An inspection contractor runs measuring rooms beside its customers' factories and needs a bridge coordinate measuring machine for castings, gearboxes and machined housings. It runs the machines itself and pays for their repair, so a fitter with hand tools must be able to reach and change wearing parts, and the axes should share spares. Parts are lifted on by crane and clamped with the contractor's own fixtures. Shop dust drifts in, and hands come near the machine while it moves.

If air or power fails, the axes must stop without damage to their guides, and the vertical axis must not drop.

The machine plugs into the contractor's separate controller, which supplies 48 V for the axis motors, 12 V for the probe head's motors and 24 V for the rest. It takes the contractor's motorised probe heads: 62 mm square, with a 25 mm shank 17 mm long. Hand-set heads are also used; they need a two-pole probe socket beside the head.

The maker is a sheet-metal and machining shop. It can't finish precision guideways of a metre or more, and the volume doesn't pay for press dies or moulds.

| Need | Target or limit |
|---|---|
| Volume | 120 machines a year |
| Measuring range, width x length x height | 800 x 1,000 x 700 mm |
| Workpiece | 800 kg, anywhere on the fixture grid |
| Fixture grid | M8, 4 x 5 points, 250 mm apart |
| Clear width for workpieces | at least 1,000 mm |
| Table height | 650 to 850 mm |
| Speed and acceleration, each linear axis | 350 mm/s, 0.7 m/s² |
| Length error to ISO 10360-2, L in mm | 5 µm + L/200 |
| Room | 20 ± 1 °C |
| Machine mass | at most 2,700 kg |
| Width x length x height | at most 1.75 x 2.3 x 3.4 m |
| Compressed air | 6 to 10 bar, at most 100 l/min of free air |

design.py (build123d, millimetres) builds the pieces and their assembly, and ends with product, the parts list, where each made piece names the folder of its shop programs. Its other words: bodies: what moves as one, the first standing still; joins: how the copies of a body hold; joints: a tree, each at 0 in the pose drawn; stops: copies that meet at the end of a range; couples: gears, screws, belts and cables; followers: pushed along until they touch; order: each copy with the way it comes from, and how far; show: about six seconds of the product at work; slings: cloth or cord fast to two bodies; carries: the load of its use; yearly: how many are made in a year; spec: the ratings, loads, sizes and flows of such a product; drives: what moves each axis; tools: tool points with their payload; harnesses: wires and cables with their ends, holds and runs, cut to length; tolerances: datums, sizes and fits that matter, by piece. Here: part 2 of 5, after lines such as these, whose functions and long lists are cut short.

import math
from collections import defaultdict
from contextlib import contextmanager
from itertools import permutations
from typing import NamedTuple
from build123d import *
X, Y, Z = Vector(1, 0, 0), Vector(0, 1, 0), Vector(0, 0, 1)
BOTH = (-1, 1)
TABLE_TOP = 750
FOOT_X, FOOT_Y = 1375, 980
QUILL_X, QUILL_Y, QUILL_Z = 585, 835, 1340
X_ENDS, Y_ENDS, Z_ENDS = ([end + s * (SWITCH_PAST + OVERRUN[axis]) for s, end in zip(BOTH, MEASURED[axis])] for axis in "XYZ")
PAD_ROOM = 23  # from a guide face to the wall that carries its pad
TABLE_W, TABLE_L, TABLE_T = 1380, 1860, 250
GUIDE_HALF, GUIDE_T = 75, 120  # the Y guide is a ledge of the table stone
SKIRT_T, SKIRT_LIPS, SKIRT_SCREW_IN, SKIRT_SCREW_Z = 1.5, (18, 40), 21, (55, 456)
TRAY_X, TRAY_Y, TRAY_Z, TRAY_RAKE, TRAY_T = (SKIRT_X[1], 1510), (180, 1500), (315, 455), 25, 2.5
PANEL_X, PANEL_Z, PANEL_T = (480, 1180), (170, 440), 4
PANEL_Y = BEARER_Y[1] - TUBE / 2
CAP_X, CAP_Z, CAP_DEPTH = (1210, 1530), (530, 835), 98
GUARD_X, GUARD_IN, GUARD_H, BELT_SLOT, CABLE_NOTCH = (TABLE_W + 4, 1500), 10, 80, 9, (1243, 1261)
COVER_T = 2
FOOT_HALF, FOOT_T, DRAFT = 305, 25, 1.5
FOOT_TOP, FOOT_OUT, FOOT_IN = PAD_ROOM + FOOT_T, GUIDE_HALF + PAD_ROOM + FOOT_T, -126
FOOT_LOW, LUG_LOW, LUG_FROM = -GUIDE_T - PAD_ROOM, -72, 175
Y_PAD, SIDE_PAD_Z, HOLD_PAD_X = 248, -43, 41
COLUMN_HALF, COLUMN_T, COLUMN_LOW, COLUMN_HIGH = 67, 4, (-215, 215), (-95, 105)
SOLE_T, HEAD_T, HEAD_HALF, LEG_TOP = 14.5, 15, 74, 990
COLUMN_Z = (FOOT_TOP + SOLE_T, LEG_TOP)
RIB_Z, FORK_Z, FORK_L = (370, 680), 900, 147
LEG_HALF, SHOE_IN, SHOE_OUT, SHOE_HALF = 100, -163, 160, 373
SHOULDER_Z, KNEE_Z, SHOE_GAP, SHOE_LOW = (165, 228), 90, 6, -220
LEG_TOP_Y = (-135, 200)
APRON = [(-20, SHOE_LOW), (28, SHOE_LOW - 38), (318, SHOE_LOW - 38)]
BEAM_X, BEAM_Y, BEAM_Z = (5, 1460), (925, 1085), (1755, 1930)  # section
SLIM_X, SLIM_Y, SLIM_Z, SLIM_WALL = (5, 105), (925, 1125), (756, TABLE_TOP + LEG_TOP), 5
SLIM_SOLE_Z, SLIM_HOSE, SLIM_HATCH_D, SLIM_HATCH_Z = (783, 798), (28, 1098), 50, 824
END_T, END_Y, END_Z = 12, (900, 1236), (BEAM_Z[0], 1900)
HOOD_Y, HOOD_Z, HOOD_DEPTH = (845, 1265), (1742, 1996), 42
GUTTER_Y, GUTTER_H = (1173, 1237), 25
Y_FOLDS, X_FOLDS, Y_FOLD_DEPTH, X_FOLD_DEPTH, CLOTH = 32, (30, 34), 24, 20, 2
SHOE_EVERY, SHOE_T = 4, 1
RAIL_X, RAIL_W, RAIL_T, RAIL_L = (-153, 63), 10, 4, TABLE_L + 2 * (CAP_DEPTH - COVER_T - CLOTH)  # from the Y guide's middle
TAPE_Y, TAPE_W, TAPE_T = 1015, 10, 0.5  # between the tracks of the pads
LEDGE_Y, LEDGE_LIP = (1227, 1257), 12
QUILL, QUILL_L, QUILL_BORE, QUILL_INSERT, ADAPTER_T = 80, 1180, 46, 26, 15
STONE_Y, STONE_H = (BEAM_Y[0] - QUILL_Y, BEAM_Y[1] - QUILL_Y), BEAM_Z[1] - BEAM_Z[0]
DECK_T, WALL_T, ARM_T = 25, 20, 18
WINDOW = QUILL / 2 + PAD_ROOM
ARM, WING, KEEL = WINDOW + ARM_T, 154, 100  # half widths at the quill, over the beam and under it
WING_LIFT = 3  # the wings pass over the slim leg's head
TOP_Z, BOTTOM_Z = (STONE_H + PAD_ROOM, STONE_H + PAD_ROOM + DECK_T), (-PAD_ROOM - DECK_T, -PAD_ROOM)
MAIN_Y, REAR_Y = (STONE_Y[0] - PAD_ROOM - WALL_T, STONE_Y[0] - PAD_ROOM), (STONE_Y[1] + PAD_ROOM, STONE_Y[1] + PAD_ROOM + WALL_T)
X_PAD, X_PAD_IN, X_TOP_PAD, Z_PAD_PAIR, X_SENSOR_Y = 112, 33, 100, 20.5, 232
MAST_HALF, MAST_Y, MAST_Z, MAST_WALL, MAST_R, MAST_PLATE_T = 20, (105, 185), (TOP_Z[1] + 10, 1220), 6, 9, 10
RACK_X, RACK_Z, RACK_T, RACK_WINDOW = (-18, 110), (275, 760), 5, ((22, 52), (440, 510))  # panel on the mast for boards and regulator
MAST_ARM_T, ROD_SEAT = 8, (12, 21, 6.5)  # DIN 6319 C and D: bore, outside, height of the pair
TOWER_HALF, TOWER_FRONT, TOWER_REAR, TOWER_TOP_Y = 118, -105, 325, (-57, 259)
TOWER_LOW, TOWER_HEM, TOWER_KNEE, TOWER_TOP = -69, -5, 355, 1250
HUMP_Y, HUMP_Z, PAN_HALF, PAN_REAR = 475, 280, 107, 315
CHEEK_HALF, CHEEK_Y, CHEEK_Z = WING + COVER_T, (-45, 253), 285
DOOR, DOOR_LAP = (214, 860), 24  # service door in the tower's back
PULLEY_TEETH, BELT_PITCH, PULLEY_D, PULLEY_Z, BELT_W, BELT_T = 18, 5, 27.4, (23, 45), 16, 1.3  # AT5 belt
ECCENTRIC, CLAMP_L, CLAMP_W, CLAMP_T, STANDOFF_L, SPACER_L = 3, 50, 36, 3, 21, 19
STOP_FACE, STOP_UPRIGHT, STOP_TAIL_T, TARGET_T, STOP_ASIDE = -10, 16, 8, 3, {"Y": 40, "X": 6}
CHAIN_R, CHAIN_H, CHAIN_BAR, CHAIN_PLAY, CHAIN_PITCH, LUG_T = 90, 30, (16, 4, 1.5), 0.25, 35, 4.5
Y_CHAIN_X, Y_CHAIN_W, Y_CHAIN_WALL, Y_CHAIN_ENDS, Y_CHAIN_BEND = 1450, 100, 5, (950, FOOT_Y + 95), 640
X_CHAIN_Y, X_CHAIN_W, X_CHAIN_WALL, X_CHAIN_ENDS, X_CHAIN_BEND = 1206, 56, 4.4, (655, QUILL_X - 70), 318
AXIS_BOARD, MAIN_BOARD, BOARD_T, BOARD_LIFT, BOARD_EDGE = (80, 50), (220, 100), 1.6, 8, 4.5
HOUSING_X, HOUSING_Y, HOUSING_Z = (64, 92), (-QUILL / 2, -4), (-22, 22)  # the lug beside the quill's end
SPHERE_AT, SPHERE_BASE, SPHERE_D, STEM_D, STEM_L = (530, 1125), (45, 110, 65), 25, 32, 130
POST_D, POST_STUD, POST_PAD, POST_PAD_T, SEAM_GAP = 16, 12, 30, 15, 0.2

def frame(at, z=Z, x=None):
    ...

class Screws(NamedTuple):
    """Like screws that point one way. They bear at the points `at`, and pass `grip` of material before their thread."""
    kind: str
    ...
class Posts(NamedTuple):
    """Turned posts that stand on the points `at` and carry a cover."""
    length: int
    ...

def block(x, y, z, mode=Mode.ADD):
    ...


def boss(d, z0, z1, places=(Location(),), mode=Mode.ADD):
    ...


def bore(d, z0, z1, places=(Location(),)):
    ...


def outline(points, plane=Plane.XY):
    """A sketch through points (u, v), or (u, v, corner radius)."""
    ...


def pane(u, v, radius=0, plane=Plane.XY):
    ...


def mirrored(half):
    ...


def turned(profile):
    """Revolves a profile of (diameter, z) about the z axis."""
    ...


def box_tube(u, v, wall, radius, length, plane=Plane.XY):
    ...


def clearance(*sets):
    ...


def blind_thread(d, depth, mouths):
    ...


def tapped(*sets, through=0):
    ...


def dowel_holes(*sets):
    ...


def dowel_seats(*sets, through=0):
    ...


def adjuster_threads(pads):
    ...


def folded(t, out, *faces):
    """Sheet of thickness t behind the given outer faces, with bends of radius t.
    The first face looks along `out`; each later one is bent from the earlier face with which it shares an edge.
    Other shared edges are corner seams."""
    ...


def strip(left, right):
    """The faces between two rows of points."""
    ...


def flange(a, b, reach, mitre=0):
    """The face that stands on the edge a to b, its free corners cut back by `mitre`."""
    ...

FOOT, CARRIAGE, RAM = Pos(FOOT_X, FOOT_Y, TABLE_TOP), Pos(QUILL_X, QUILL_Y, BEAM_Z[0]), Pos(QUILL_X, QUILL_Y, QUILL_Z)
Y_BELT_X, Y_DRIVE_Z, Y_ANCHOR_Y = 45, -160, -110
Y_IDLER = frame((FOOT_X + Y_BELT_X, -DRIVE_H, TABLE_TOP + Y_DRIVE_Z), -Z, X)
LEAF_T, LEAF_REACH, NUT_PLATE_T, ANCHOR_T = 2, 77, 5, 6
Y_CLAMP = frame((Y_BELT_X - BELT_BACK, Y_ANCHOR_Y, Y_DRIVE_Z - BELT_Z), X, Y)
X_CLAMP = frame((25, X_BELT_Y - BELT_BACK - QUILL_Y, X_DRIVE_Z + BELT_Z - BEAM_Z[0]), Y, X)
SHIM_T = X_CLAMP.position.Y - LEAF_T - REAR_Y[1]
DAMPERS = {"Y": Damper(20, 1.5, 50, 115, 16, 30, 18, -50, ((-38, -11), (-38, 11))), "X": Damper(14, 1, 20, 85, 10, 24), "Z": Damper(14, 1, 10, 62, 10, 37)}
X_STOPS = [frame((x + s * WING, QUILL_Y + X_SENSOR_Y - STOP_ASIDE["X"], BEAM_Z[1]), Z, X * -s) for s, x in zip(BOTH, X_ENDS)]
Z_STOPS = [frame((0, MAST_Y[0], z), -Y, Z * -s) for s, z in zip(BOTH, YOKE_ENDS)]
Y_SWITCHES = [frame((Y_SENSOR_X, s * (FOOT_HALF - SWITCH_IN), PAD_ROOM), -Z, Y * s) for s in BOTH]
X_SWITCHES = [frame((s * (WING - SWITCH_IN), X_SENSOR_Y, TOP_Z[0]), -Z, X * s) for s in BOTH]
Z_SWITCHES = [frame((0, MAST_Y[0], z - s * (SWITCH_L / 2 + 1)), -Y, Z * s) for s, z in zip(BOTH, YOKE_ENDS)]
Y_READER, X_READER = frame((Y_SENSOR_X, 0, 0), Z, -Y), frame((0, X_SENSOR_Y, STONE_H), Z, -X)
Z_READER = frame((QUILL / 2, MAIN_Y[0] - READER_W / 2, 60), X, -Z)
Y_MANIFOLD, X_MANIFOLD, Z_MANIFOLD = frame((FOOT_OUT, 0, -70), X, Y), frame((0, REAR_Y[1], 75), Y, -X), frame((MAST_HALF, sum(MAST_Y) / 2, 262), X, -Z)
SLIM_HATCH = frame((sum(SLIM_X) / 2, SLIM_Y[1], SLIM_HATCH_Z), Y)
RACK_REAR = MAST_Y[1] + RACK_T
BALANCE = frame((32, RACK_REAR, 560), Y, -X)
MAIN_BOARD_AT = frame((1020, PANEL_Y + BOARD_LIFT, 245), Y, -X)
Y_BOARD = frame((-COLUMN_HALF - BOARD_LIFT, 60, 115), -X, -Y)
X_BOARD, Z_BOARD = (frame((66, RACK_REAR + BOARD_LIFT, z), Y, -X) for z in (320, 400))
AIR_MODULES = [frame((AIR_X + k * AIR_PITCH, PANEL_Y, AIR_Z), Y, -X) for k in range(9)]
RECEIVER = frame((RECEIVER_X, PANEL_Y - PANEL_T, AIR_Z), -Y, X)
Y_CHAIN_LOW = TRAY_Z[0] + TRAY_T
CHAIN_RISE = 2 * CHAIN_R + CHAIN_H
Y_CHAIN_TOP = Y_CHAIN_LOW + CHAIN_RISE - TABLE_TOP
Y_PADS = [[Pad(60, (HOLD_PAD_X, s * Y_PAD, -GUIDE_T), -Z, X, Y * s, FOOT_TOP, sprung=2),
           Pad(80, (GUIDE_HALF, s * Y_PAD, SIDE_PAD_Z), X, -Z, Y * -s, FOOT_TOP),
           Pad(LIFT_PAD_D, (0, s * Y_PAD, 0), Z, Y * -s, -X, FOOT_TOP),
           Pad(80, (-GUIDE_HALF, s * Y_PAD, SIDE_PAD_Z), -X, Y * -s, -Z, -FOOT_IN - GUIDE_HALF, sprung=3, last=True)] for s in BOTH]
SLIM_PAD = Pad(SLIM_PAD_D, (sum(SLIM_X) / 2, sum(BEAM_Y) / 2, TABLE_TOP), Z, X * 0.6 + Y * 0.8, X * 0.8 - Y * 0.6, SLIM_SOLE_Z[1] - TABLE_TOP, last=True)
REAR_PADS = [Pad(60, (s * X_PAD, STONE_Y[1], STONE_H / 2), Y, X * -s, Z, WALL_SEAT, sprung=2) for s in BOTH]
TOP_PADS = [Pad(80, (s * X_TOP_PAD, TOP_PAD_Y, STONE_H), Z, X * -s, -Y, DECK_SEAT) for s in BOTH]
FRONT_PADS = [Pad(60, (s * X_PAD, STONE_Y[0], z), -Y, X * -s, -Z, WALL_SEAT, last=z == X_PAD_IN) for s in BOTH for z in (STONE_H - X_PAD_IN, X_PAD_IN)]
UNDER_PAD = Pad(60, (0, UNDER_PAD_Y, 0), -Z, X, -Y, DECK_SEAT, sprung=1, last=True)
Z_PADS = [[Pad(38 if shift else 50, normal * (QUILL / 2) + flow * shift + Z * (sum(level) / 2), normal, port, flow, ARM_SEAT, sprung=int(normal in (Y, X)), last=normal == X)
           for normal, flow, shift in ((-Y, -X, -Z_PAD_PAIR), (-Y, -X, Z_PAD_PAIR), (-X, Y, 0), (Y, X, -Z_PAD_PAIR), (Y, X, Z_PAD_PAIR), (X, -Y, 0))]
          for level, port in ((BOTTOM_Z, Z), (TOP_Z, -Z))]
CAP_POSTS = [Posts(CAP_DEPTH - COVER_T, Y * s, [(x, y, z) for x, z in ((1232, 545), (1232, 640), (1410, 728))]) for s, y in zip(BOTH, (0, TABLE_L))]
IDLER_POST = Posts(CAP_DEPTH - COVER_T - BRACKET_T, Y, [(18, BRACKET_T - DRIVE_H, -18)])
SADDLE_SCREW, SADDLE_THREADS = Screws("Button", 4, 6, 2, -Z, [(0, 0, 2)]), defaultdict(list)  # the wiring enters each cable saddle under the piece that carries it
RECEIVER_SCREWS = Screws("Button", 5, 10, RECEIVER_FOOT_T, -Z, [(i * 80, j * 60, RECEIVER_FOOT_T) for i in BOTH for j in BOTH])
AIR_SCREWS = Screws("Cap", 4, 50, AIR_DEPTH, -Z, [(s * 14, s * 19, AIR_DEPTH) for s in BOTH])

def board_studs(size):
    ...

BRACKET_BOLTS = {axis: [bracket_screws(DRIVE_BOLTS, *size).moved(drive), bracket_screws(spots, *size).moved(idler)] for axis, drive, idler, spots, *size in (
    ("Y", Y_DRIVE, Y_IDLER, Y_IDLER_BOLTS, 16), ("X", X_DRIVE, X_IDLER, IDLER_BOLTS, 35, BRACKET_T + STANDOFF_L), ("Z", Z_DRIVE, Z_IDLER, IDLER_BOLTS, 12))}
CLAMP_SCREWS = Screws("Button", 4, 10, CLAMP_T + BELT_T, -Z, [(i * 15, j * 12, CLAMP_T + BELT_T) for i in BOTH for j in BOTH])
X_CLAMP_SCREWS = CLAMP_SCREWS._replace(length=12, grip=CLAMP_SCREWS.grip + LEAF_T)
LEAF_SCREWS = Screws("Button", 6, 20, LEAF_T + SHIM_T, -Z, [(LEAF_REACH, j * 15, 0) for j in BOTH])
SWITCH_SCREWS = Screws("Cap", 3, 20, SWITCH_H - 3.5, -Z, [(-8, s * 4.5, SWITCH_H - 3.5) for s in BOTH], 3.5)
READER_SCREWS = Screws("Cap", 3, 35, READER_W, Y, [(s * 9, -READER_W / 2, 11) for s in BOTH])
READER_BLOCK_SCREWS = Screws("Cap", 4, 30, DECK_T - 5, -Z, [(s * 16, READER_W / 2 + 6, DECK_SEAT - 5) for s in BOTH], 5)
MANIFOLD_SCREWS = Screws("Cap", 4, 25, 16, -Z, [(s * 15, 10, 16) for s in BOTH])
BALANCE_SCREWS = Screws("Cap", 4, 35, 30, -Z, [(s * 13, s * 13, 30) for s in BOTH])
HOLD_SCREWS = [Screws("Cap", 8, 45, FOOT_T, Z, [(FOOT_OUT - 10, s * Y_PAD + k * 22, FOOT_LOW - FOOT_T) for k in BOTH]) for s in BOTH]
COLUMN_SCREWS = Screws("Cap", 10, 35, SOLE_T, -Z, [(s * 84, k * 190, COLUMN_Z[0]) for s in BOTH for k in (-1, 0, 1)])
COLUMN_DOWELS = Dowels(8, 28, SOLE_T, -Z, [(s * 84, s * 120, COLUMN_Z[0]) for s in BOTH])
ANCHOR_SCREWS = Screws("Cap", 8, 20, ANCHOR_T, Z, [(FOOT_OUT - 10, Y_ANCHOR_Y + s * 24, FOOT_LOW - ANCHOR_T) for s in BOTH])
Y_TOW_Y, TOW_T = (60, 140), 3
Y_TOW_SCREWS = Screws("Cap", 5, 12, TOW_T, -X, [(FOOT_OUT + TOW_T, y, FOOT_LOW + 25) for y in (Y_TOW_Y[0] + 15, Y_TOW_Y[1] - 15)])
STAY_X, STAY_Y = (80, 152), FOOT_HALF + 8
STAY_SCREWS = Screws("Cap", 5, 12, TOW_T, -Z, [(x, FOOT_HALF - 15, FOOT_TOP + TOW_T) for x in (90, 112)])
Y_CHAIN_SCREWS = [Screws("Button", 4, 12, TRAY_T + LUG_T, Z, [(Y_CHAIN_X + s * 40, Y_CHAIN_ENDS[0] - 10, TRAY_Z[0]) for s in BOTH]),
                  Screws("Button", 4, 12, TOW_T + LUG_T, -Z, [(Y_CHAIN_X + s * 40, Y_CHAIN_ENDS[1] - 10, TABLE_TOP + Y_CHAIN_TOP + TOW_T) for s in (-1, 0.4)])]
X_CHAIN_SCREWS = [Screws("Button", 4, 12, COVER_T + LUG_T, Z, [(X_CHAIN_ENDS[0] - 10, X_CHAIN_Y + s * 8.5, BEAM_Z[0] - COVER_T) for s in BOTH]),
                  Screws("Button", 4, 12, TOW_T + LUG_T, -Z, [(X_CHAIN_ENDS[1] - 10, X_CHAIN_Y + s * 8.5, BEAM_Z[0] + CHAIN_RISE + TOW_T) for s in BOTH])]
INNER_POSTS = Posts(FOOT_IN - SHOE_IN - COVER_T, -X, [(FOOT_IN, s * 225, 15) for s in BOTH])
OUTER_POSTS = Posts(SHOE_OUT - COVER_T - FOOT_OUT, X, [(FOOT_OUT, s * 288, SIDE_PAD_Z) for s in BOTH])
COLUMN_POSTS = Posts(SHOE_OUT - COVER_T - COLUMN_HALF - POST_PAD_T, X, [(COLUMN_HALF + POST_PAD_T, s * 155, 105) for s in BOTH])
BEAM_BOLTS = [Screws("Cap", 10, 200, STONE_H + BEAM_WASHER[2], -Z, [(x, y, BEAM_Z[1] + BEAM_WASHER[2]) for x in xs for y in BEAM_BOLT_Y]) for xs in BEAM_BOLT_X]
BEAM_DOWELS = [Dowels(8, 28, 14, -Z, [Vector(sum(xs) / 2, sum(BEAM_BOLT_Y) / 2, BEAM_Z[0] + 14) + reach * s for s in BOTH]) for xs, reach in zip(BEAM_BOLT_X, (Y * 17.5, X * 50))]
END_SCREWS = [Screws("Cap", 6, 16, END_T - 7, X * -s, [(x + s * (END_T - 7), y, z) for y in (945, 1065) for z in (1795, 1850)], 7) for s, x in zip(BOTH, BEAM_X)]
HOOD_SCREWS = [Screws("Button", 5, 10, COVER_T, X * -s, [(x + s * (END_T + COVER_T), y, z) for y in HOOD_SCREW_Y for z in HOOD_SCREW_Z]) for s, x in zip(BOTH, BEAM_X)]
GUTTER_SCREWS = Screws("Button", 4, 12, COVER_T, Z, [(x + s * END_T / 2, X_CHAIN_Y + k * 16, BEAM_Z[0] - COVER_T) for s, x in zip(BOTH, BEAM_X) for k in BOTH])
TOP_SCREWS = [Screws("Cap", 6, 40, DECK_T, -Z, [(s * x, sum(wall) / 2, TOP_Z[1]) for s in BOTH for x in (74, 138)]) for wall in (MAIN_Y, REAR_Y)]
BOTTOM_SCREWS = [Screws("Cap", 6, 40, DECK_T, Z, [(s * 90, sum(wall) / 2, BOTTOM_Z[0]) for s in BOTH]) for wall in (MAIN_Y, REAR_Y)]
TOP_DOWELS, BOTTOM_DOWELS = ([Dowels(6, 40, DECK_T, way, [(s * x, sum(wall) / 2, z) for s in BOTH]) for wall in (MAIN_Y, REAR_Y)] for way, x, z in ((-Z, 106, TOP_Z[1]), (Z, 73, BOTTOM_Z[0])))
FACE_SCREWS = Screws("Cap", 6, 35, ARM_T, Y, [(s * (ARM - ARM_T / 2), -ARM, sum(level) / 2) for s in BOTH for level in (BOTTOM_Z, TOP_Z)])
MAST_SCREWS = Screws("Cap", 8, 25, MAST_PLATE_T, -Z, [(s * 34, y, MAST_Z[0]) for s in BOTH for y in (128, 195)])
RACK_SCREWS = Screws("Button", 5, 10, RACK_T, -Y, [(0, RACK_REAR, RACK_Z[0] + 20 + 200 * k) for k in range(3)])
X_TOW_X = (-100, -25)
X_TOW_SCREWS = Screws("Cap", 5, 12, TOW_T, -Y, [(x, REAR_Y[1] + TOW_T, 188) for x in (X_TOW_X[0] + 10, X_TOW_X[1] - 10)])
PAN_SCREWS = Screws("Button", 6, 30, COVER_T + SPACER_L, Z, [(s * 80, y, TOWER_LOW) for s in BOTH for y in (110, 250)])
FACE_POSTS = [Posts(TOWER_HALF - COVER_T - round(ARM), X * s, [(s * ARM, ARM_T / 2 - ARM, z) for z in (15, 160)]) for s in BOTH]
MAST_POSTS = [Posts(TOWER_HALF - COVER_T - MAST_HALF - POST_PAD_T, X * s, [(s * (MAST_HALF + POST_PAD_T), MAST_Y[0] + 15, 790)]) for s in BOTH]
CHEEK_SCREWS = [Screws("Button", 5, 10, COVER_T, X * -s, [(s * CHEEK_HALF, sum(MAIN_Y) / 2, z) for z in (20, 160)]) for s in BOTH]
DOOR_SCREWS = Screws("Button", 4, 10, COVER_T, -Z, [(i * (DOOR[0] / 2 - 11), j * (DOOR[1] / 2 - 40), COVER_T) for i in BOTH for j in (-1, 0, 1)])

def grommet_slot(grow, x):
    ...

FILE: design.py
def make_grommet():
    with BuildPart() as part:
        for s, t in zip(BOTH, (SKIRT_T, TRAY_T)):
            extrude(grommet_slot(0, TRAY_X[0]), s * t)
            extrude(grommet_slot(2, TRAY_X[0] + s * t), s * 1.5)
        extrude(grommet_slot(-1.5, TRAY_X[0]), 5, both=True, mode=Mode.SUBTRACT)
    return part.part


def make_service_panel():
    face = [(PANEL_X[i], PANEL_Y, PANEL_Z[j]) for i, j in ((0, 0), (1, 0), (1, 1), (0, 1))]
    with BuildPart() as part:
        folded(PANEL_T, Y, face, flange(face[0], face[1], Y * -30))
        tapped(*(AIR_SCREWS.moved(m) for m in AIR_MODULES), board_studs(MAIN_BOARD).moved(MAIN_BOARD_AT), RECEIVER_SCREWS.moved(RECEIVER), *SADDLE_THREADS["Service panel"], through=PANEL_T)
    return part.part


def guide_cap(side, extra=()):
    """Closes the Y bellows. Cheek and floor run back to the stone, and a slotted guard under the ledge keeps fingers from the pulleys."""
    end = 0 if side < 0 else TABLE_L
    y = end + side * CAP_DEPTH
    face = [(CAP_X[i], y, CAP_Z[j]) for i, j in ((0, 0), (0, 1), (1, 1), (1, 0))]
    cheek = [face[0], face[1], (CAP_X[0], y - side * 12, CAP_Z[1]), (CAP_X[0], end + side, TABLE_TOP - 4), (CAP_X[0], end + side, CAP_Z[0])]
    edge, guard, shoe = end + side, end - side * GUARD_IN, Y_ENDS[side > 0] + side * (SHOE_HALF + 5)
    notch = [(CABLE_NOTCH[i], end + side * depth) for i, depth in ((0, 1), (0, 70), (1, 70), (1, 1)) if side > 0]
    floor = [(u, v, CAP_Z[0]) for u, v in ((GUARD_X[0], guard), (GUARD_X[1], guard), (GUARD_X[1], shoe), (CAP_X[1], shoe), (CAP_X[1], y), (CAP_X[0], y), (CAP_X[0], edge), *notch, (GUARD_X[0], edge))]
    with BuildPart() as part:
        folded(COVER_T, Y * side, face, floor, flange(floor[0], floor[1], Z * GUARD_H), cheek)
        for strand in (FOOT_X + Y_BELT_X + s * PULLEY_D / 2 for s in BOTH):
            block((strand - BELT_SLOT / 2, strand + BELT_SLOT / 2), (guard, end), (CAP_Z[0] + 14, CAP_Z[0] + GUARD_H), Mode.SUBTRACT)
        clearance(CAP_POSTS[side > 0].screws, *extra)
    return part.part


def make_front_guide_cap():
    return guide_cap(-1, [IDLER_POST.screws.moved(Y_IDLER)])


def make_rear_guide_cap():
    return guide_cap(1)


M8_STUD = [(0, -POST_STUD), (6.4, -POST_STUD), (8, 0.8 - POST_STUD), (8, -3), (6.2, -3), (6.2, 0)]


def post_profile(length):
    return [*M8_STUD, (POST_D - 1, 0), (POST_D, 0.5), (POST_D, length - 0.5), (POST_D - 1, length), (0, length)]


def make_cover_post(length):
    """M8 stud at one end, M5 thread in the other."""
    with BuildPart() as part:
        turned(post_profile(length))
        tapped(Posts(length, Z, [(0, 0, 0)]).screws)
    return part.part


def bellows(length, folds, depth, across, top, hems, shoes):
    """Pleats of U section along z, with a flat frame at each end. Each fold is bonded to a PVC stiffener; only those that have gliding shoes are drawn"""
    def section(z, outer, inner):
        (a, b), (c, d) = ((across[0] + k, across[1] - k) for k in (outer, inner))
        return outline([(a, hems[0]), (c, hems[0]), (c, top - inner), (d, top - inner), (d, hems[1]), (b, hems[1]), (b, top - outer), (a, top - outer)], Plane.XY.offset(z))

    step = (length - 2 * CLOTH) / (2 * folds)
    with BuildPart() as part:
        loft([section(CLOTH + k * step, k % 2 * depth, k % 2 * depth + CLOTH) for k in range(2 * folds + 1)], ruled=True)
        for z in (0, length - CLOTH):
            extrude(section(z, 0, depth + CLOTH), CLOTH)
        with BuildPart(mode=Mode.PRIVATE) as stiffener:
            for shape in (section(0, CLOTH - 0.3, depth + CLOTH), *map(outline, shoes)):
                extrude(shape, SHOE_T / 2, both=True)
        with Locations(*[(0, 0, CLOTH + 2 * k * step) for k in range(SHOE_EVERY, folds - 1, SHOE_EVERY)]):
            add(stiffener.part)
    return part.part


Y_BELLOWS = [(COVER_T - CAP_DEPTH, FOOT_Y - SHOE_HALF), (FOOT_Y + SHOE_HALF, TABLE_L + CAP_DEPTH - COVER_T)]
X_BELLOWS = [(BEAM_X[0] - END_T, QUILL_X - CHEEK_HALF), (QUILL_X + CHEEK_HALF, BEAM_X[1] + END_T)]
BELLOWS_IN = 4.5  # inside the caps' outer faces


def make_y_bellows(side):
    """The inner hem rides on one rail, and forked shoes straddle the other."""
    (start, end), top = Y_BELLOWS[side], CAP_Z[1] - 1 - TABLE_TOP
    fork = mirrored([(RAIL_W / 2 + 0.5, RAIL_T), (RAIL_W / 2 + 0.5, 1), (RAIL_W / 2 + 5, 1), (30, top - Y_FOLD_DEPTH)])
    return bellows(end - start, Y_FOLDS, Y_FOLD_DEPTH, (CAP_X[0] + BELLOWS_IN - FOOT_X, CAP_X[1] - 1 - FOOT_X), top, (RAIL_T, CAP_Z[0] + 3 - TABLE_TOP), [[(RAIL_X[1] + u, v) for u, v in fork]])


def make_x_bellows(side):
    """The rear hem rides on the ledge, behind the gutter's wall; shoes glide on tapes on the beam's top and front."""
    (start, end), top = X_BELLOWS[side], HOOD_Z[1] - BELLOWS_IN - BEAM_Z[0]
    across = (HOOD_Y[0] + BELLOWS_IN - QUILL_Y, HOOD_Y[1] - BELLOWS_IN - QUILL_Y)
    upper = [(TAPE_Y - QUILL_Y + u, v) for u, v in mirrored([(3.5, STONE_H + TAPE_T), (20, top - X_FOLD_DEPTH)])]
    front = [(v, STONE_H / 2 + u) for u, v in mirrored([(3.5, STONE_Y[0] - 2 * TAPE_T), (20, across[0] + X_FOLD_DEPTH)])]
    return bellows(end - start, X_FOLDS[side], X_FOLD_DEPTH, across, top, (TOWER_HEM, -COVER_T), [upper, front])


def make_bellows_rail():
    with BuildPart() as part:
        Box(RAIL_L, RAIL_W, RAIL_T)
    return part.part


def make_glide_tape():
    with BuildPart() as part:
        Box(BEAM_X[1] - BEAM_X[0], TAPE_W, TAPE_T, align=(Align.CENTER, Align.CENTER, Align.MIN))
    return part.part


def make_bellows_ledge():
    top = [(BEAM_X[i], LEDGE_Y[j], BEAM_Z[0] - COVER_T) for i, j in ((0, 1), (1, 1), (1, 0), (0, 0))]
    with BuildPart() as part:
        folded(COVER_T, Z, top, flange(top[0], top[1], Z * -LEDGE_LIP))
    return part.part


def energy_chain(width, wall, lower, upper, screws):
    """Bent about the y axis; its runs point along +x. Each side link, `wall` thick, ends in a fork that takes the next one's tongue, and the crossbars are ribbed.
    The hinged links are drawn as one band"""
    turn, total = math.pi * CHAIN_R, lower + math.pi * CHAIN_R + upper

    def station(s):
        if s < lower:
            return Pos(lower - s, 0, -CHAIN_R)
        return Rot(0, min(180 * (s - lower) / turn, 180), 0) * Pos(-max(s - lower - turn, 0), 0, -CHAIN_R)

    count, half, leaf = round(total / CHAIN_PITCH), CHAIN_H / 2, (wall - 2 * CHAIN_PLAY) / 3
    with BuildPart(mode=Mode.PRIVATE) as link:
        (bar_w, bar_h, rib), back = CHAIN_BAR, half - 0.4
        for s in BOTH:
            block((-2, 2), (s * (width - leaf) / 2, s * ((width + leaf) / 2 - wall)), (-back, back))
            block((-bar_w / 2, bar_w / 2), ((wall - width) / 2, (width - wall) / 2), (s * back, s * (back - rib)))
            with Locations((0, 0, s * (back - bar_h / 2))), GridLocations((bar_w - rib) / 2, 0, 3, 1):
                Box(rib, width - wall, bar_h)
    with BuildPart() as part:
        with BuildSketch(*[Plane.XZ.offset(side + k * (leaf + CHAIN_PLAY)) for side in (-width / 2, width / 2 - wall) for k in range(3)]):
            Circle(CHAIN_R + half)
            Circle(CHAIN_R - half, mode=Mode.SUBTRACT)
            Rectangle(CHAIN_RISE, CHAIN_RISE, align=(Align.MIN, Align.CENTER), mode=Mode.SUBTRACT)
            for run, z in ((lower, -CHAIN_R), (upper, CHAIN_R)):
                with Locations((run / 2, z)):
                    Rectangle(run, CHAIN_H)
        extrude(amount=leaf)
        with Locations(*[station((k + 0.5) * total / count) for k in range(1, count - 1)]):
            add(link.part)
        with Locations(*[station(k * total / count) * Pos(0, 0, -4) for k in range(1, count)]):
            Box(1.5, width + 2, CHAIN_H, mode=Mode.SUBTRACT)
        for run, s in ((lower, -1), (upper, 1)):
            block((run - 20, run), (-width / 2, width / 2), (s * (CHAIN_RISE / 2 - LUG_T), s * CHAIN_RISE / 2))
        clearance(*screws)
    return part.part


Y_CHAIN = frame((Y_CHAIN_X, Y_CHAIN_BEND, Y_CHAIN_LOW + CHAIN_RISE / 2), Z, Y)
X_CHAIN = frame((X_CHAIN_BEND, X_CHAIN_Y, BEAM_Z[0] + CHAIN_RISE / 2), Z, X)
Y_CHAIN_LUGS, X_CHAIN_LUGS = [s.moved(Y_CHAIN.inverse()) for s in Y_CHAIN_SCREWS], [s.moved(X_CHAIN.inverse()) for s in X_CHAIN_SCREWS]


def make_y_chain():
    return energy_chain(Y_CHAIN_W, Y_CHAIN_WALL, *(end - Y_CHAIN_BEND for end in Y_CHAIN_ENDS), Y_CHAIN_LUGS)


def make_x_chain():
    return energy_chain(X_CHAIN_W, X_CHAIN_WALL, *(end - X_CHAIN_BEND for end in X_CHAIN_ENDS), X_CHAIN_LUGS)


# ======== Things on the table
STEM = [*M8_STUD, (STEM_D - 1, 0), (STEM_D, 0.5), (STEM_D, STEM_L - 40), (14, STEM_L), (0, STEM_L)]
SPHERE_STUD = Screws("Stud", 6, 8, 0, -Z, [(0, 0, STEM_L)])
SPHERE_RISE, STRAP_T = 18, 16


def make_sphere_base():
    w, l, h = SPHERE_BASE
    with BuildPart() as part:
        extrude(pane((-w / 2, w / 2), (-25, l - 25), 3), h)
        blind_thread(8, 14, [Pos(0, 0, h)])
    return part.part


def make_sphere_stem():
    with BuildPart() as part:
        turned(STEM)
        tapped(SPHERE_STUD)
    return part.part


def make_reference_sphere():
    with BuildPart() as part:
        turned([(0, -8), (6, -8), (6, 0), (12, 0), (8, 8), (0, 8)])
        with Locations((0, 0, SPHERE_RISE)):
            Sphere(SPHERE_D / 2)
    return part.part


def make_strap_clamp():
    with BuildPart() as part:
        extrude(outline([(-55, 0), (55, 0), (55, STRAP_T), (-38, STRAP_T), (-55, 7)], Plane.YZ), 12.5, both=True)
        extrude(pane((-4.5, 4.5), (-20, 25), 4), STRAP_T, mode=Mode.SUBTRACT)
    return part.part


def make_step_block():
    """The strap rests on the tread that is level with the sphere's base."""
    rise, tread = SPHERE_BASE[2] / 10, 3.5
    stairs = [p for k in range(15) for p in ((k * tread, k * rise), (k * tread, (k + 1) * rise))]
    with BuildPart() as part:
        extrude(outline(stairs + [(62, 15 * rise), (62, 0)], Plane.YZ), 12.5, both=True)
    return part.part


def make_clamp_stud():
    with BuildPart() as part:
        boss(8, -130, 0)
    return part.part


JOYSTICK_DECK = Plane(origin=(0, 0, 76), x_dir=X, z_dir=Z.rotate(Axis.X, 9))
JOYSTICK = mirrored([(36, -110, 20), (40, 0), (54, 45, 30), (50, 110, 25)])


def make_joystick_case():
    with BuildPart() as part:
        extrude(outline(JOYSTICK, JOYSTICK_DECK), -28)
        loft([pane((-26, 26), (-80, 65), 14), pane((-35, 35), (-104, 104), 18, JOYSTICK_DECK.offset(-27))])
    return part.part


def make_joystick_keypad():
    with BuildPart() as part:
        extrude(outline(JOYSTICK, JOYSTICK_DECK), 4)
        extrude(pane((-42, 42), (35, 104), 20, JOYSTICK_DECK), 12)
        boss(10, 4, 5, [Location(JOYSTICK_DECK) * Pos(i * 18, -85 + j * 20) for i in (-1, 0, 1) for j in range(4)])
    return part.part


def make_joystick_lever():
    with BuildPart() as part:
        turned([(0, 0), (46, 0), (42, 10), (20, 17), (12, 19), (12, 26), (24, 30, 3), (24, 46, 6), (0, 46)])
    return part.part


def make_stop_button():
    with BuildPart() as part:
        turned([(0, 0), (16, 0), (16, 4), (26, 4), (26, 10, 4), (0, 11)])
    return part.part


# ======== Bridge
def foot_casting(stock=0):
    """The foot as cast, parted at its top; `stock` lies on the faces that are machined."""
    lean = math.tan(math.radians(DRAFT))
    top, low, root = FOOT_TOP + stock, FOOT_LOW - stock, GUIDE_HALF + PAD_ROOM
    spread, side = math.tan(math.radians(1.1 if stock else 0)), stock / 2
    section = [(FOOT_IN - side - spread * (top - LUG_LOW), top), (FOOT_OUT + side + spread * (top - low), top), (FOOT_OUT + side, low),
               (root + lean * (PAD_ROOM - low), low), (root, PAD_ROOM, 8), (-root, PAD_ROOM, 8), (-root - lean * (PAD_ROOM - LUG_LOW), LUG_LOW), (FOOT_IN - side, LUG_LOW)]
    ends = mirrored([(FOOT_HALF + lean * (z - PAD_ROOM), z) for z in (top, low)])
    arch = mirrored([(LUG_FROM, PAD_ROOM, 15), (LUG_FROM + 8, LUG_LOW - 1)])
    extrude(outline(section, Plane.XZ), FOOT_HALF + 5, both=True)
    extrude(outline(ends, Plane.YZ), FOOT_HALF, both=True, mode=Mode.INTERSECT)
    extrude(outline(arch, Plane.YZ), -FOOT_HALF, mode=Mode.SUBTRACT)


def make_bearing_foot():
    with BuildPart() as part:
        foot_casting()
        adjuster_threads(pad for chain in Y_PADS for pad in chain[1:])
        tapped(COLUMN_SCREWS, through=FOOT_T)
        tapped(*HOLD_SCREWS, ANCHOR_SCREWS, Y_TOW_SCREWS, STAY_SCREWS, INNER_POSTS.studs, OUTER_POSTS.studs, MANIFOLD_SCREWS.moved(Y_MANIFOLD), *(SWITCH_SCREWS.moved(s) for s in Y_SWITCHES))
        tapped(*SADDLE_THREADS["Bearing foot"])
        dowel_seats(COLUMN_DOWELS)
        clearance(READER_BLOCK_SCREWS.moved(Y_READER))
    return part.part


def make_hold_down_arm():
    with BuildPart() as part:
        extrude(outline([(16, -22, 8), (FOOT_OUT - 25, -34, 10), (FOOT_OUT, -34, 3), (FOOT_OUT, 34, 3), (FOOT_OUT - 25, 34, 10), (16, 22, 8)]), -FOOT_T)
        bore(16, -FOOT_T, 0, [Pos(HOLD_PAD_X, 0)])
        clearance(HOLD_SCREWS[1].moved(Pos(0, -Y_PAD, -FOOT_LOW)))
    return part.part


def column_y(side, z, inset=0):
    """The column's front (0) or rear (1) face at height z, `inset` inside it."""
    slope = (COLUMN_HIGH[side] - COLUMN_LOW[side]) / (COLUMN_Z[1] - COLUMN_Z[0])
    return COLUMN_LOW[side] + slope * (z - COLUMN_Z[0]) + math.copysign(inset * math.hypot(1, slope), slope)


def make_column_sole(stock=0):
    """`stock` lies on the seats of the legs, which are faced after welding."""
    top = Plane.XY.offset(COLUMN_Z[0])
    with BuildPart() as part:
        extrude(pane((-100, 100), (COLUMN_LOW[0] - 12, COLUMN_LOW[1] + 12), 10, top), -SOLE_T - stock)
        extrude(pane((-45, 45), (COLUMN_LOW[0] + 30, COLUMN_LOW[1] - 30), 30, top), -SOLE_T - stock, mode=Mode.SUBTRACT)
        clearance(COLUMN_SCREWS._replace(grip=SOLE_T + stock))
        dowel_holes(COLUMN_DOWELS._replace(grip=SOLE_T + stock))
    return part.part


def make_column_shell():
    web = [(-COLUMN_HALF, column_y(side, z), z) for side, z in ((0, COLUMN_Z[0]), (0, LEG_TOP), (1, LEG_TOP), (1, COLUMN_Z[0]))]
    reach = X * (2 * COLUMN_HALF - COLUMN_T)
    with BuildPart() as part:
        walls = []
        for low, high in ((Vector(web[0]), Vector(web[1])), (Vector(web[3]), Vector(web[2]))):
            lift = (high - low).normalized() * 0.7  # the cut edge of a leaning wall clears the sole
            walls.append([low, high, high + reach, low + reach + lift, low + X * (2 * COLUMN_T + 1) + lift])
        folded(COLUMN_T, -X, web, *walls)
        tapped(board_studs(AXIS_BOARD).moved(Y_BOARD), *SADDLE_THREADS["Column shell"], through=COLUMN_T)
    return part.part


def make_column_side():
    with BuildPart() as part:
        extrude(outline([(column_y(side, COLUMN_Z[k]), COLUMN_Z[k]) for side, k in ((0, 0), (1, 0), (1, 1), (0, 1))], Plane.YZ.offset(COLUMN_HALF)), -COLUMN_T)
        tapped(*SADDLE_THREADS["Column side"], through=COLUMN_T)
    return part.part


def make_column_rib(z):
    half, front, rear = COLUMN_HALF - COLUMN_T, column_y(0, z, COLUMN_T), column_y(1, z, COLUMN_T)
    with BuildPart() as part:
        extrude(pane((-half, half), (front, rear), 10, Plane.XY.offset(z)), -COLUMN_T)
        extrude(pane((-30, 30), (front + 45, rear - 45), 25, Plane.XY.offset(z)), -COLUMN_T, mode=Mode.SUBTRACT)
    return part.part


def beam_seat(side, place, stock):
    lift = Pos(0, 0, stock) * place
    tapped(BEAM_BOLTS[side].moved(lift), through=HEAD_T + stock)
    dowel_seats(BEAM_DOWELS[side].moved(lift), through=HEAD_T + stock)


def make_column_head(stock=0):
    with BuildPart() as part:
        extrude(pane((-HEAD_HALF, HEAD_HALF), (COLUMN_HIGH[0] - 8, COLUMN_HIGH[1] + 8), 8, Plane.XY.offset(LEG_TOP)), HEAD_T + stock)
        beam_seat(1, FOOT.inverse(), stock)
    return part.part


def make_slim_leg():
    with BuildPart() as part:
        box_tube(SLIM_X, SLIM_Y, SLIM_WALL, 2 * SLIM_WALL, SLIM_Z[1] - SLIM_Z[0], Plane.XY.offset(SLIM_Z[0]))
        bore(SLIM_HATCH_D, -SLIM_WALL, 0, [SLIM_HATCH])  # key and ratchet spanner reach the pad's adjuster here
    return part.part


def make_hatch_plug():
    d, t = SLIM_HATCH_D, SLIM_WALL
    with BuildPart() as part:
        turned([(0, 0), (d - 6, 0), (d - 6, -t - 3), (d - 1, -t - 3), (d + 2, -t), (d, -t), (d, 0), (d + 6, 0), (d + 4, 1.5), (0, 1.5)])
    return part.part


def make_slim_leg_head(stock=0):
    with BuildPart() as part:
        extrude(pane(SLIM_X, SLIM_Y, 2 * SLIM_WALL, Plane.XY.offset(SLIM_Z[1])), HEAD_T + stock)
        beam_seat(0, Location(), stock)
        bore(14, SLIM_Z[1], BEAM_Z[0] + stock, [Pos(*SLIM_HOSE)])
    return part.part


def make_slim_leg_sole():
    inset = SLIM_WALL + 0.2
    with BuildPart() as part:
        extrude(pane((SLIM_X[0] + inset, SLIM_X[1] - inset), (SLIM_Y[0] + inset, SLIM_Y[1] - inset), 6, Plane.XY.offset(SLIM_SOLE_Z[0])), SLIM_SOLE_Z[1] - SLIM_SOLE_Z[0])
        bore(12, *SLIM_SOLE_Z, [Pos(*SLIM_PAD.at[:2])])
        bore(14, *SLIM_SOLE_Z, [Pos(*SLIM_HOSE)])
    return part.part


BEAM_THREADS = [*BRACKET_BOLTS["X"], *(DAMPERS["X"].screws(TARGET_T).moved(stop) for stop in X_STOPS), *END_SCREWS]


def make_beam():
    with BuildPart() as part:
        block(BEAM_X, BEAM_Y, BEAM_Z)
        chamfer(part.edges().filter_by(Axis.X), 2)
        clearance(*BEAM_BOLTS)
        dowel_holes(*BEAM_DOWELS)
        tapped(*BEAM_THREADS)
    return part.part


def make_beam_end_plate(side):
    """Carries the beam's cap and one end of the chain gutter."""
    shape = [(END_Y[0], END_Z[0], 5), (END_Y[1], END_Z[0], 3), (END_Y[1], END_Z[0] + 35, 10), (1120, END_Z[1], 10), (END_Y[0], END_Z[1], 10)]
    with BuildPart() as part:
        extrude(outline(shape, Plane.YZ.offset(BEAM_X[side])), BOTH[side] * END_T)
        clearance(END_SCREWS[side])
        tapped(HOOD_SCREWS[side], through=END_T)
        tapped(GUTTER_SCREWS)
    return part.part


def make_beam_cap(side):
    s = BOTH[side]
    face = [(BEAM_X[side] + s * (END_T + COVER_T), HOOD_Y[i], HOOD_Z[j]) for i, j in ((0, 0), (0, 1), (1, 1), (1, 0))]
    front, top, rear = (flange(face[k], face[k + 1], X * (-s * HOOD_DEPTH)) for k in range(3))
    with BuildPart() as part:
        folded(COVER_T, X * s, face, front, top, rear)
        clearance(HOOD_SCREWS[side])
    return part.part


def make_chain_gutter():
    (front, rear), z = GUTTER_Y, BEAM_Z[0] - COVER_T
    left, right, mouth = BEAM_X[0] - END_T + 0.5, BEAM_X[1] + END_T - 0.5, FOOT_X - 330
    floor = [(x, y, z) for x, y in ((130, front), (mouth, front), (mouth, front + 8), (right, front + 8), (right, rear - 8), (BEAM_X[1] - 5, rear - 8),
                                    (BEAM_X[1] - 5, rear), (BEAM_X[0] + 5, rear), (BEAM_X[0] + 5, rear - 8), (left, rear - 8), (left, front + 8), (130, front + 8))]
    with BuildPart() as part:
        folded(COVER_T, -Z, floor, *(flange(floor[k], floor[k + 1], Z * GUTTER_H) for k in (0, 6)))
        clearance(GUTTER_SCREWS, X_CHAIN_SCREWS[0])
        tapped(*SADDLE_THREADS["Chain gutter"], through=COVER_T)
    return part.part


def make_y_belt_anchor():
    x, low = Y_CLAMP.position.X - ANCHOR_T, Y_CLAMP.position.Z - CLAMP_W / 2 - 2
    base = [(u, Y_ANCHOR_Y + v, FOOT_LOW) for u, v in ((x, -34), (x, 34), (FOOT_OUT, 34), (FOOT_OUT, -34))]
    with BuildPart() as part:
        folded(ANCHOR_T, Z, base, flange(base[0], base[1], Z * (low - FOOT_LOW)))
        clearance(ANCHOR_SCREWS)
        tapped(CLAMP_SCREWS.moved(Y_CLAMP), through=ANCHOR_T)
    return part.part


def make_y_tow_arm():
    x = FOOT_OUT + TOW_T
    base = [(u, v, Y_CHAIN_TOP) for u, v in ((x, Y_TOW_Y[0]), (x, Y_TOW_Y[1]), (24, Y_TOW_Y[1]), (24, Y_TOW_Y[0]))]
    with BuildPart() as part:
        folded(TOW_T, -Z, base, flange(base[0], base[1], Z * (FOOT_LOW + 38 - Y_CHAIN_TOP)))
        clearance(Y_TOW_SCREWS, Y_CHAIN_SCREWS[1].moved(FOOT.inverse()))
        tapped(*SADDLE_THREADS["Y tow arm"], through=TOW_T)
    return part.part


def make_cable_stay():
    top = [(x, y, FOOT_TOP + TOW_T) for x, y in ((STAY_X[0], STAY_Y), (STAY_X[1], STAY_Y), (FOOT_OUT, FOOT_HALF - 28), (STAY_X[0], FOOT_HALF - 28))]
    top.insert(2, (STAY_X[1], STAY_Y - 12, FOOT_TOP + TOW_T))
    with BuildPart() as part:
        folded(TOW_T, Z, top, flange(top[0], top[1], Z * -135))
        clearance(STAY_SCREWS)
        tapped(*SADDLE_THREADS["Cable stay"], through=TOW_T)
    return part.part


def leg_y(side, z, inset=0):
    """The leg cover's front (0) or rear (1) face at height z, `inset` inside it."""
    s = BOTH[side]
    slope = (LEG_TOP_Y[side] - s * SHOE_HALF) / (LEG_TOP - KNEE_Z) if z > KNEE_Z else 0
    return s * SHOE_HALF + slope * (z - KNEE_Z) - s * inset * math.hypot(1, slope)


def leg_section(shoe, low):
    """One side of the leg cover as (x, z), from the top down."""
    leg = math.copysign(LEG_HALF, shoe)
    return [(leg, LEG_TOP), (leg, SHOULDER_Z[1]), (shoe, SHOULDER_Z[0]), (shoe, KNEE_Z), (shoe, low)]


def leg_side(shoe, low, hem, posts):
    front, rear = ([(x, leg_y(side, z, COVER_T), z) for x, z in leg_section(shoe, low)] for side in (0, 1))
    with BuildPart() as part:
        folded(COVER_T, X * shoe, *strip(front[:3], rear[:3]), front[2:] + [(shoe, y, z) for y, z in hem] + rear[:1:-1])
        clearance(*(p.screws for p in posts))
    return part.part


def make_inner_leg_cover():
    return leg_side(SHOE_IN, SHOE_GAP, [], [INNER_POSTS])


def make_outer_leg_cover():
    return leg_side(SHOE_OUT, SHOE_LOW, APRON, [OUTER_POSTS, COLUMN_POSTS])


def make_leg_end_cover(side):
    """Front (0) or rear (1) of the drive leg; below the knee it is the frame for the bellows."""
    inner, outer = ([(x, leg_y(side, z), z) for x, z in leg_section(*shoe)] for shoe in ((SHOE_IN, SHOE_GAP), (SHOE_OUT, SHOE_LOW)))
    rim, y = 32, BOTH[side] * SHOE_HALF
    gate = [(SHOE_IN + rim, y, SHOE_GAP), (SHOE_IN + rim, y, KNEE_Z - rim), (SHOE_OUT - rim, y, KNEE_Z - rim), (SHOE_OUT - rim, y, SHOE_LOW)]
    with BuildPart() as part:
        folded(COVER_T, Y * y, inner[:4] + outer[3::-1], inner[3:] + gate + outer[:2:-1])
    return part.part


def make_cover_fork():
    """Welded into the top of each half of the leg cover. It straddles the column with 1 mm of play and passes a push on to it."""
    side, slot = LEG_HALF - COVER_T, COLUMN_HALF + 1
    with BuildPart() as part:
        extrude(outline([(-side, 0), (side - 0.5, 0), (side - 0.5, FORK_L, 10), (slot, FORK_L, 10), (slot, 30, 10), (-slot, 30, 10), (-slot, FORK_L, 10), (-side, FORK_L)]), -COVER_T)
    return part.part


# ======== Carriage
def deck(level, half, pads):
    """A level plate: it spans the beam, and its two arms reach round the quill. Spanners reach the rear preload screws in its window."""
    shape = mirrored([(WINDOW, WINDOW, 9), (WINDOW, -WINDOW), (ARM, -WINDOW), (ARM, MAIN_Y[0], 9), (half, MAIN_Y[0]), (half, REAR_Y[1])])
    plane = Plane.XY.offset(level[0])
    extrude(outline(shape, plane), DECK_T)
    extrude(pane((-54, 54), (ARM, ARM + 32), 9, plane), DECK_T, mode=Mode.SUBTRACT)
    adjuster_threads(pads)
    tapped(FACE_SCREWS)

def make_carriage_top():
    with BuildPart() as part:
        deck(TOP_Z, WING, Z_PADS[1] + TOP_PADS)
        for s in BOTH:
            extrude(pane((s * 34, s * 116), (X_SENSOR_Y - 13, X_SENSOR_Y + 28), 9, Plane.XY.offset(TOP_Z[0])), DECK_T, mode=Mode.SUBTRACT)
        clearance(*TOP_SCREWS, READER_BLOCK_SCREWS.moved(X_READER))
        tapped(MAST_SCREWS, through=DECK_T)
        tapped(*(SWITCH_SCREWS.moved(s) for s in X_SWITCHES), *SADDLE_THREADS["Carriage top"])
        dowel_holes(*TOP_DOWELS)
    return part.part


def make_carriage_bottom():
    with BuildPart() as part:
        deck(BOTTOM_Z, KEEL, Z_PADS[0] + [UNDER_PAD])
        clearance(*BOTTOM_SCREWS)
        tapped(PAN_SCREWS)
        dowel_holes(*BOTTOM_DOWELS)
    return part.part


WALL_EDGE = [(KEEL, BOTTOM_Z[1]), (KEEL, WING_LIFT, 9), (WING, WING_LIFT), (WING, TOP_Z[0])]


def make_carriage_front():
    """Notched above and below for the quill's rear pads."""
    shape = mirrored([(WINDOW, 15, 9), (WINDOW, BOTTOM_Z[1]), *WALL_EDGE, (WINDOW, TOP_Z[0]), (WINDOW, STONE_H - 15, 9)])
    with BuildPart() as part:
        extrude(outline(shape, Plane.XZ.offset(-MAIN_Y[1])), WALL_T)
        adjuster_threads(FRONT_PADS)
        tapped(TOP_SCREWS[0], BOTTOM_SCREWS[0], *CHEEK_SCREWS, READER_SCREWS.moved(Z_READER))
        dowel_seats(TOP_DOWELS[0], BOTTOM_DOWELS[0])
    return part.part


def make_carriage_rear():
    plane = Plane.XZ.offset(-REAR_Y[1])
    with BuildPart() as part:
        extrude(outline(mirrored(WALL_EDGE), plane), WALL_T)
        extrude(pane((-62, 62), (2, 52), 12, plane), WALL_T, mode=Mode.SUBTRACT)
        adjuster_threads(REAR_PADS)
        tapped(TOP_SCREWS[1], BOTTOM_SCREWS[1], X_TOW_SCREWS, LEAF_SCREWS.moved(X_CLAMP), MANIFOLD_SCREWS.moved(X_MANIFOLD))
        dowel_seats(TOP_DOWELS[1], BOTTOM_DOWELS[1])
    return part.part


def make_quill_gate():
    """Closes the two pairs of arms in front of the quill."""
    plane = Plane.XZ.offset(WINDOW)
    with BuildPart() as part:
        extrude(pane((-ARM, ARM), (BOTTOM_Z[0] - 3, TOP_Z[1] + 3), 3, plane), ARM_T)
        extrude(pane((-50, 50), (0, STONE_H), 20, plane), ARM_T, mode=Mode.SUBTRACT)
        adjuster_threads(Z_PADS[0][:2] + Z_PADS[1][:2])
        clearance(FACE_SCREWS)
        tapped(*(posts.studs for posts in FACE_POSTS), *SADDLE_THREADS["Quill gate"])
    return part.part


def make_belt_leaf():
    """Stiff along the belt and soft across it, so the belt can't push the carriage aside."""
    with BuildPart() as part:
        extrude(pane((-CLAMP_L / 2, LEAF_REACH + 12), (-23, 23), 3), -LEAF_T)
        clearance(LEAF_SCREWS, X_CLAMP_SCREWS)
    return part.part


def make_nut_plate():
    with BuildPart() as part:
        extrude(pane((-CLAMP_L / 2, CLAMP_L / 2), (-20, 20), 3, Plane.XY.offset(-LEAF_T)), -NUT_PLATE_T)
        tapped(X_CLAMP_SCREWS, through=NUT_PLATE_T)
    return part.part


def make_leaf_shim():
    with BuildPart() as part:
        extrude(pane((LEAF_REACH - 12, LEAF_REACH + 12), (-27, 27), 3, Plane.XY.offset(-LEAF_T)), -SHIM_T)
        clearance(LEAF_SCREWS)
    return part.part


def make_x_tow_arm():
    reach = X_CHAIN_Y + X_CHAIN_W / 2 - QUILL_Y
    base = [(u, v, CHAIN_RISE + TOW_T) for u, v in ((X_TOW_X[0], REAR_Y[1]), (X_TOW_X[1], REAR_Y[1]), (X_TOW_X[1], reach), (X_TOW_X[0], reach))]
    with BuildPart() as part:
        folded(TOW_T, Z, base, flange(base[0], base[1], Z * -35))
        clearance(X_TOW_SCREWS, X_CHAIN_SCREWS[1].moved(CARRIAGE.inverse()))
        tapped(*SADDLE_THREADS["X tow arm"], through=TOW_T)
    return part.part


def make_mast():
    with BuildPart() as part:
        box_tube((-MAST_HALF, MAST_HALF), MAST_Y, MAST_WALL, MAST_R, MAST_Z[1] - MAST_Z[0], Plane.XY.offset(MAST_Z[0]))
        tapped(*BRACKET_BOLTS["Z"], RACK_SCREWS, *(DAMPERS["Z"].screws().moved(stop) for stop in Z_STOPS),
               *(SWITCH_SCREWS.moved(s) for s in Z_SWITCHES), MANIFOLD_SCREWS.moved(Z_MANIFOLD), *SADDLE_THREADS["Mast"], through=MAST_WALL)
    return part.part


def make_mast_foot():
    """Its front edge leaves the hexagons of the preload screws free."""
    with BuildPart() as part:
        extrude(pane((-46, 46), (MAST_Y[0] - 6, MAST_Y[1] + 22), 8, Plane.XY.offset(TOP_Z[1])), MAST_PLATE_T)
        clearance(MAST_SCREWS)
        bore(11, TOP_Z[1], MAST_Z[0], [Pos(0, sum(MAST_Y) / 2)])
    return part.part


def make_mast_arm():
    with BuildPart() as part:
        extrude(outline(mirrored([(15, -15, 10), (28, MAST_Y[0] - 8, 10), (28, MAST_Y[1] + 8, 5)]), Plane.XY.offset(MAST_Z[1])), MAST_ARM_T)
        bore(ROD_SEAT[0] + 0.5, MAST_Z[1], MAST_Z[1] + MAST_ARM_T)
    return part.part


def make_mast_panel():
    with BuildPart() as part:
        extrude(pane(RACK_X, RACK_Z, 8, Plane.XZ.offset(-RACK_REAR)), RACK_T)
        extrude(pane(*RACK_WINDOW, 8, Plane.XZ.offset(-RACK_REAR)), RACK_T, mode=Mode.SUBTRACT)
        clearance(RACK_SCREWS)
        tapped(BALANCE_SCREWS.moved(BALANCE), *(board_studs(AXIS_BOARD).moved(b) for b in (X_BOARD, Z_BOARD)), *SADDLE_THREADS["Mast panel"], through=RACK_T)
    return part.part


TOWER_FACE = [(TOWER_FRONT, TOWER_HEM), (TOWER_FRONT, TOWER_KNEE), (TOWER_TOP_Y[0], TOWER_TOP), (TOWER_TOP_Y[1], TOWER_TOP)]
TOWER_BACK = [(TOWER_REAR, TOWER_KNEE), (HUMP_Y, HUMP_Z), (HUMP_Y, TOWER_HEM)]
BELLOWS_TOP, BELLOWS_REAR = HOOD_Z[1] - BELLOWS_IN - BEAM_Z[0], HOOD_Y[1] - BELLOWS_IN - QUILL_Y
HUMP_SLOPE = Vector(0, HUMP_Y - TOWER_REAR, HUMP_Z - TOWER_KNEE).normalized()
TOGGLE = frame(Vector(-95, HUMP_Y, HUMP_Z) - HUMP_SLOPE * 22, X.cross(HUMP_SLOPE), X)
BACK_LINE = [Vector(0, TOWER_TOP_Y[1], TOWER_TOP - COVER_T), Vector(0, *TOWER_BACK[0])]
DOOR_AT, CLINCH_HOLE = frame((BACK_LINE[0] + BACK_LINE[1]) / 2, X.cross(BACK_LINE[1] - BACK_LINE[0]), X), 5.4


def tower_strip(profile):
    return strip(*([(s * (TOWER_HALF - COVER_T), y, z) for y, z in profile] for s in BOTH))


def make_tower_front():
    chin, *faces = tower_strip(TOWER_FACE)
    chin[1:1] = [(s * PAN_HALF, TOWER_FRONT, TOWER_LOW) for s in BOTH]
    with BuildPart() as part:
        folded(COVER_T, -Y, chin, *faces)
    return part.part


def make_tower_back():
    with BuildPart() as part:
        folded(COVER_T, Y, *tower_strip([(TOWER_TOP_Y[1], TOWER_TOP - COVER_T), *TOWER_BACK]))
        bore(12.2, -COVER_T, 0, [TOGGLE])
        extrude(door_pane(DOOR_LAP, Plane(DOOR_AT)), -COVER_T, mode=Mode.SUBTRACT)
        bore(CLINCH_HOLE, -2 * COVER_T, 0, DOOR_SCREWS.moved(DOOR_AT).places())
    return part.part


def door_pane(inset, plane=Plane.XY):
    return pane(*((inset - size / 2, size / 2 - inset) for size in DOOR), 8, plane)


def make_tower_door():
    """Behind it lie the boards, the balance regulator, the Z motor, its belt tensioner and the lock switch's plug."""
    with BuildPart() as part:
        extrude(door_pane(0), COVER_T)
        clearance(DOOR_SCREWS)
    return part.part


def make_clinch_nut():
    with BuildPart() as part:
        turned([(4, -0.9), (CLINCH_HOLE, -0.9), (CLINCH_HOLE, 0), (7.9, 0), (7.9, 2), (4, 2)])
    return part.part


def make_tower_side():
    gate = [(BELLOWS_REAR - COVER_T, TOWER_HEM), (BELLOWS_REAR - COVER_T, BELLOWS_TOP - COVER_T, 3), (22, BELLOWS_TOP - COVER_T, 3), (22, TOWER_HEM)]
    with BuildPart() as part:
        extrude(outline([*TOWER_FACE[:2], (*TOWER_FACE[2], 2 * COVER_T), TOWER_FACE[3], *TOWER_BACK, *gate], Plane.YZ.offset(TOWER_HALF)), -COVER_T)
        clearance(FACE_POSTS[1].screws, MAST_POSTS[1].screws)
    return part.part


def make_carriage_pan():
    front, rise = TOWER_FRONT + COVER_T + 0.5, TOWER_HEM - 0.5 - TOWER_LOW
    floor = [Vector(i * PAN_HALF, y, TOWER_LOW) for i, y in ((-1, front), (-1, PAN_REAR), (1, PAN_REAR), (1, front))]
    rim = [p + Vector(math.copysign(TOWER_HALF - PAN_HALF, p.X), 0, rise) for p in floor]
    gap, lug_x, lug_y = QUILL / 2 + 3, HOUSING_X[1] + 4, HOUSING_Y[1] + 3
    opening = [(-gap, -gap), (lug_x, -gap), (lug_x, lug_y), (gap, lug_y), (gap, gap), (-gap, gap)]
    with BuildPart() as part:
        folded(COVER_T, -Z, floor, *strip(floor, rim))
        extrude(outline([(*p, 3) for p in opening], Plane.XY.offset(TOWER_LOW)), COVER_T, mode=Mode.SUBTRACT)
        clearance(PAN_SCREWS)
    return part.part
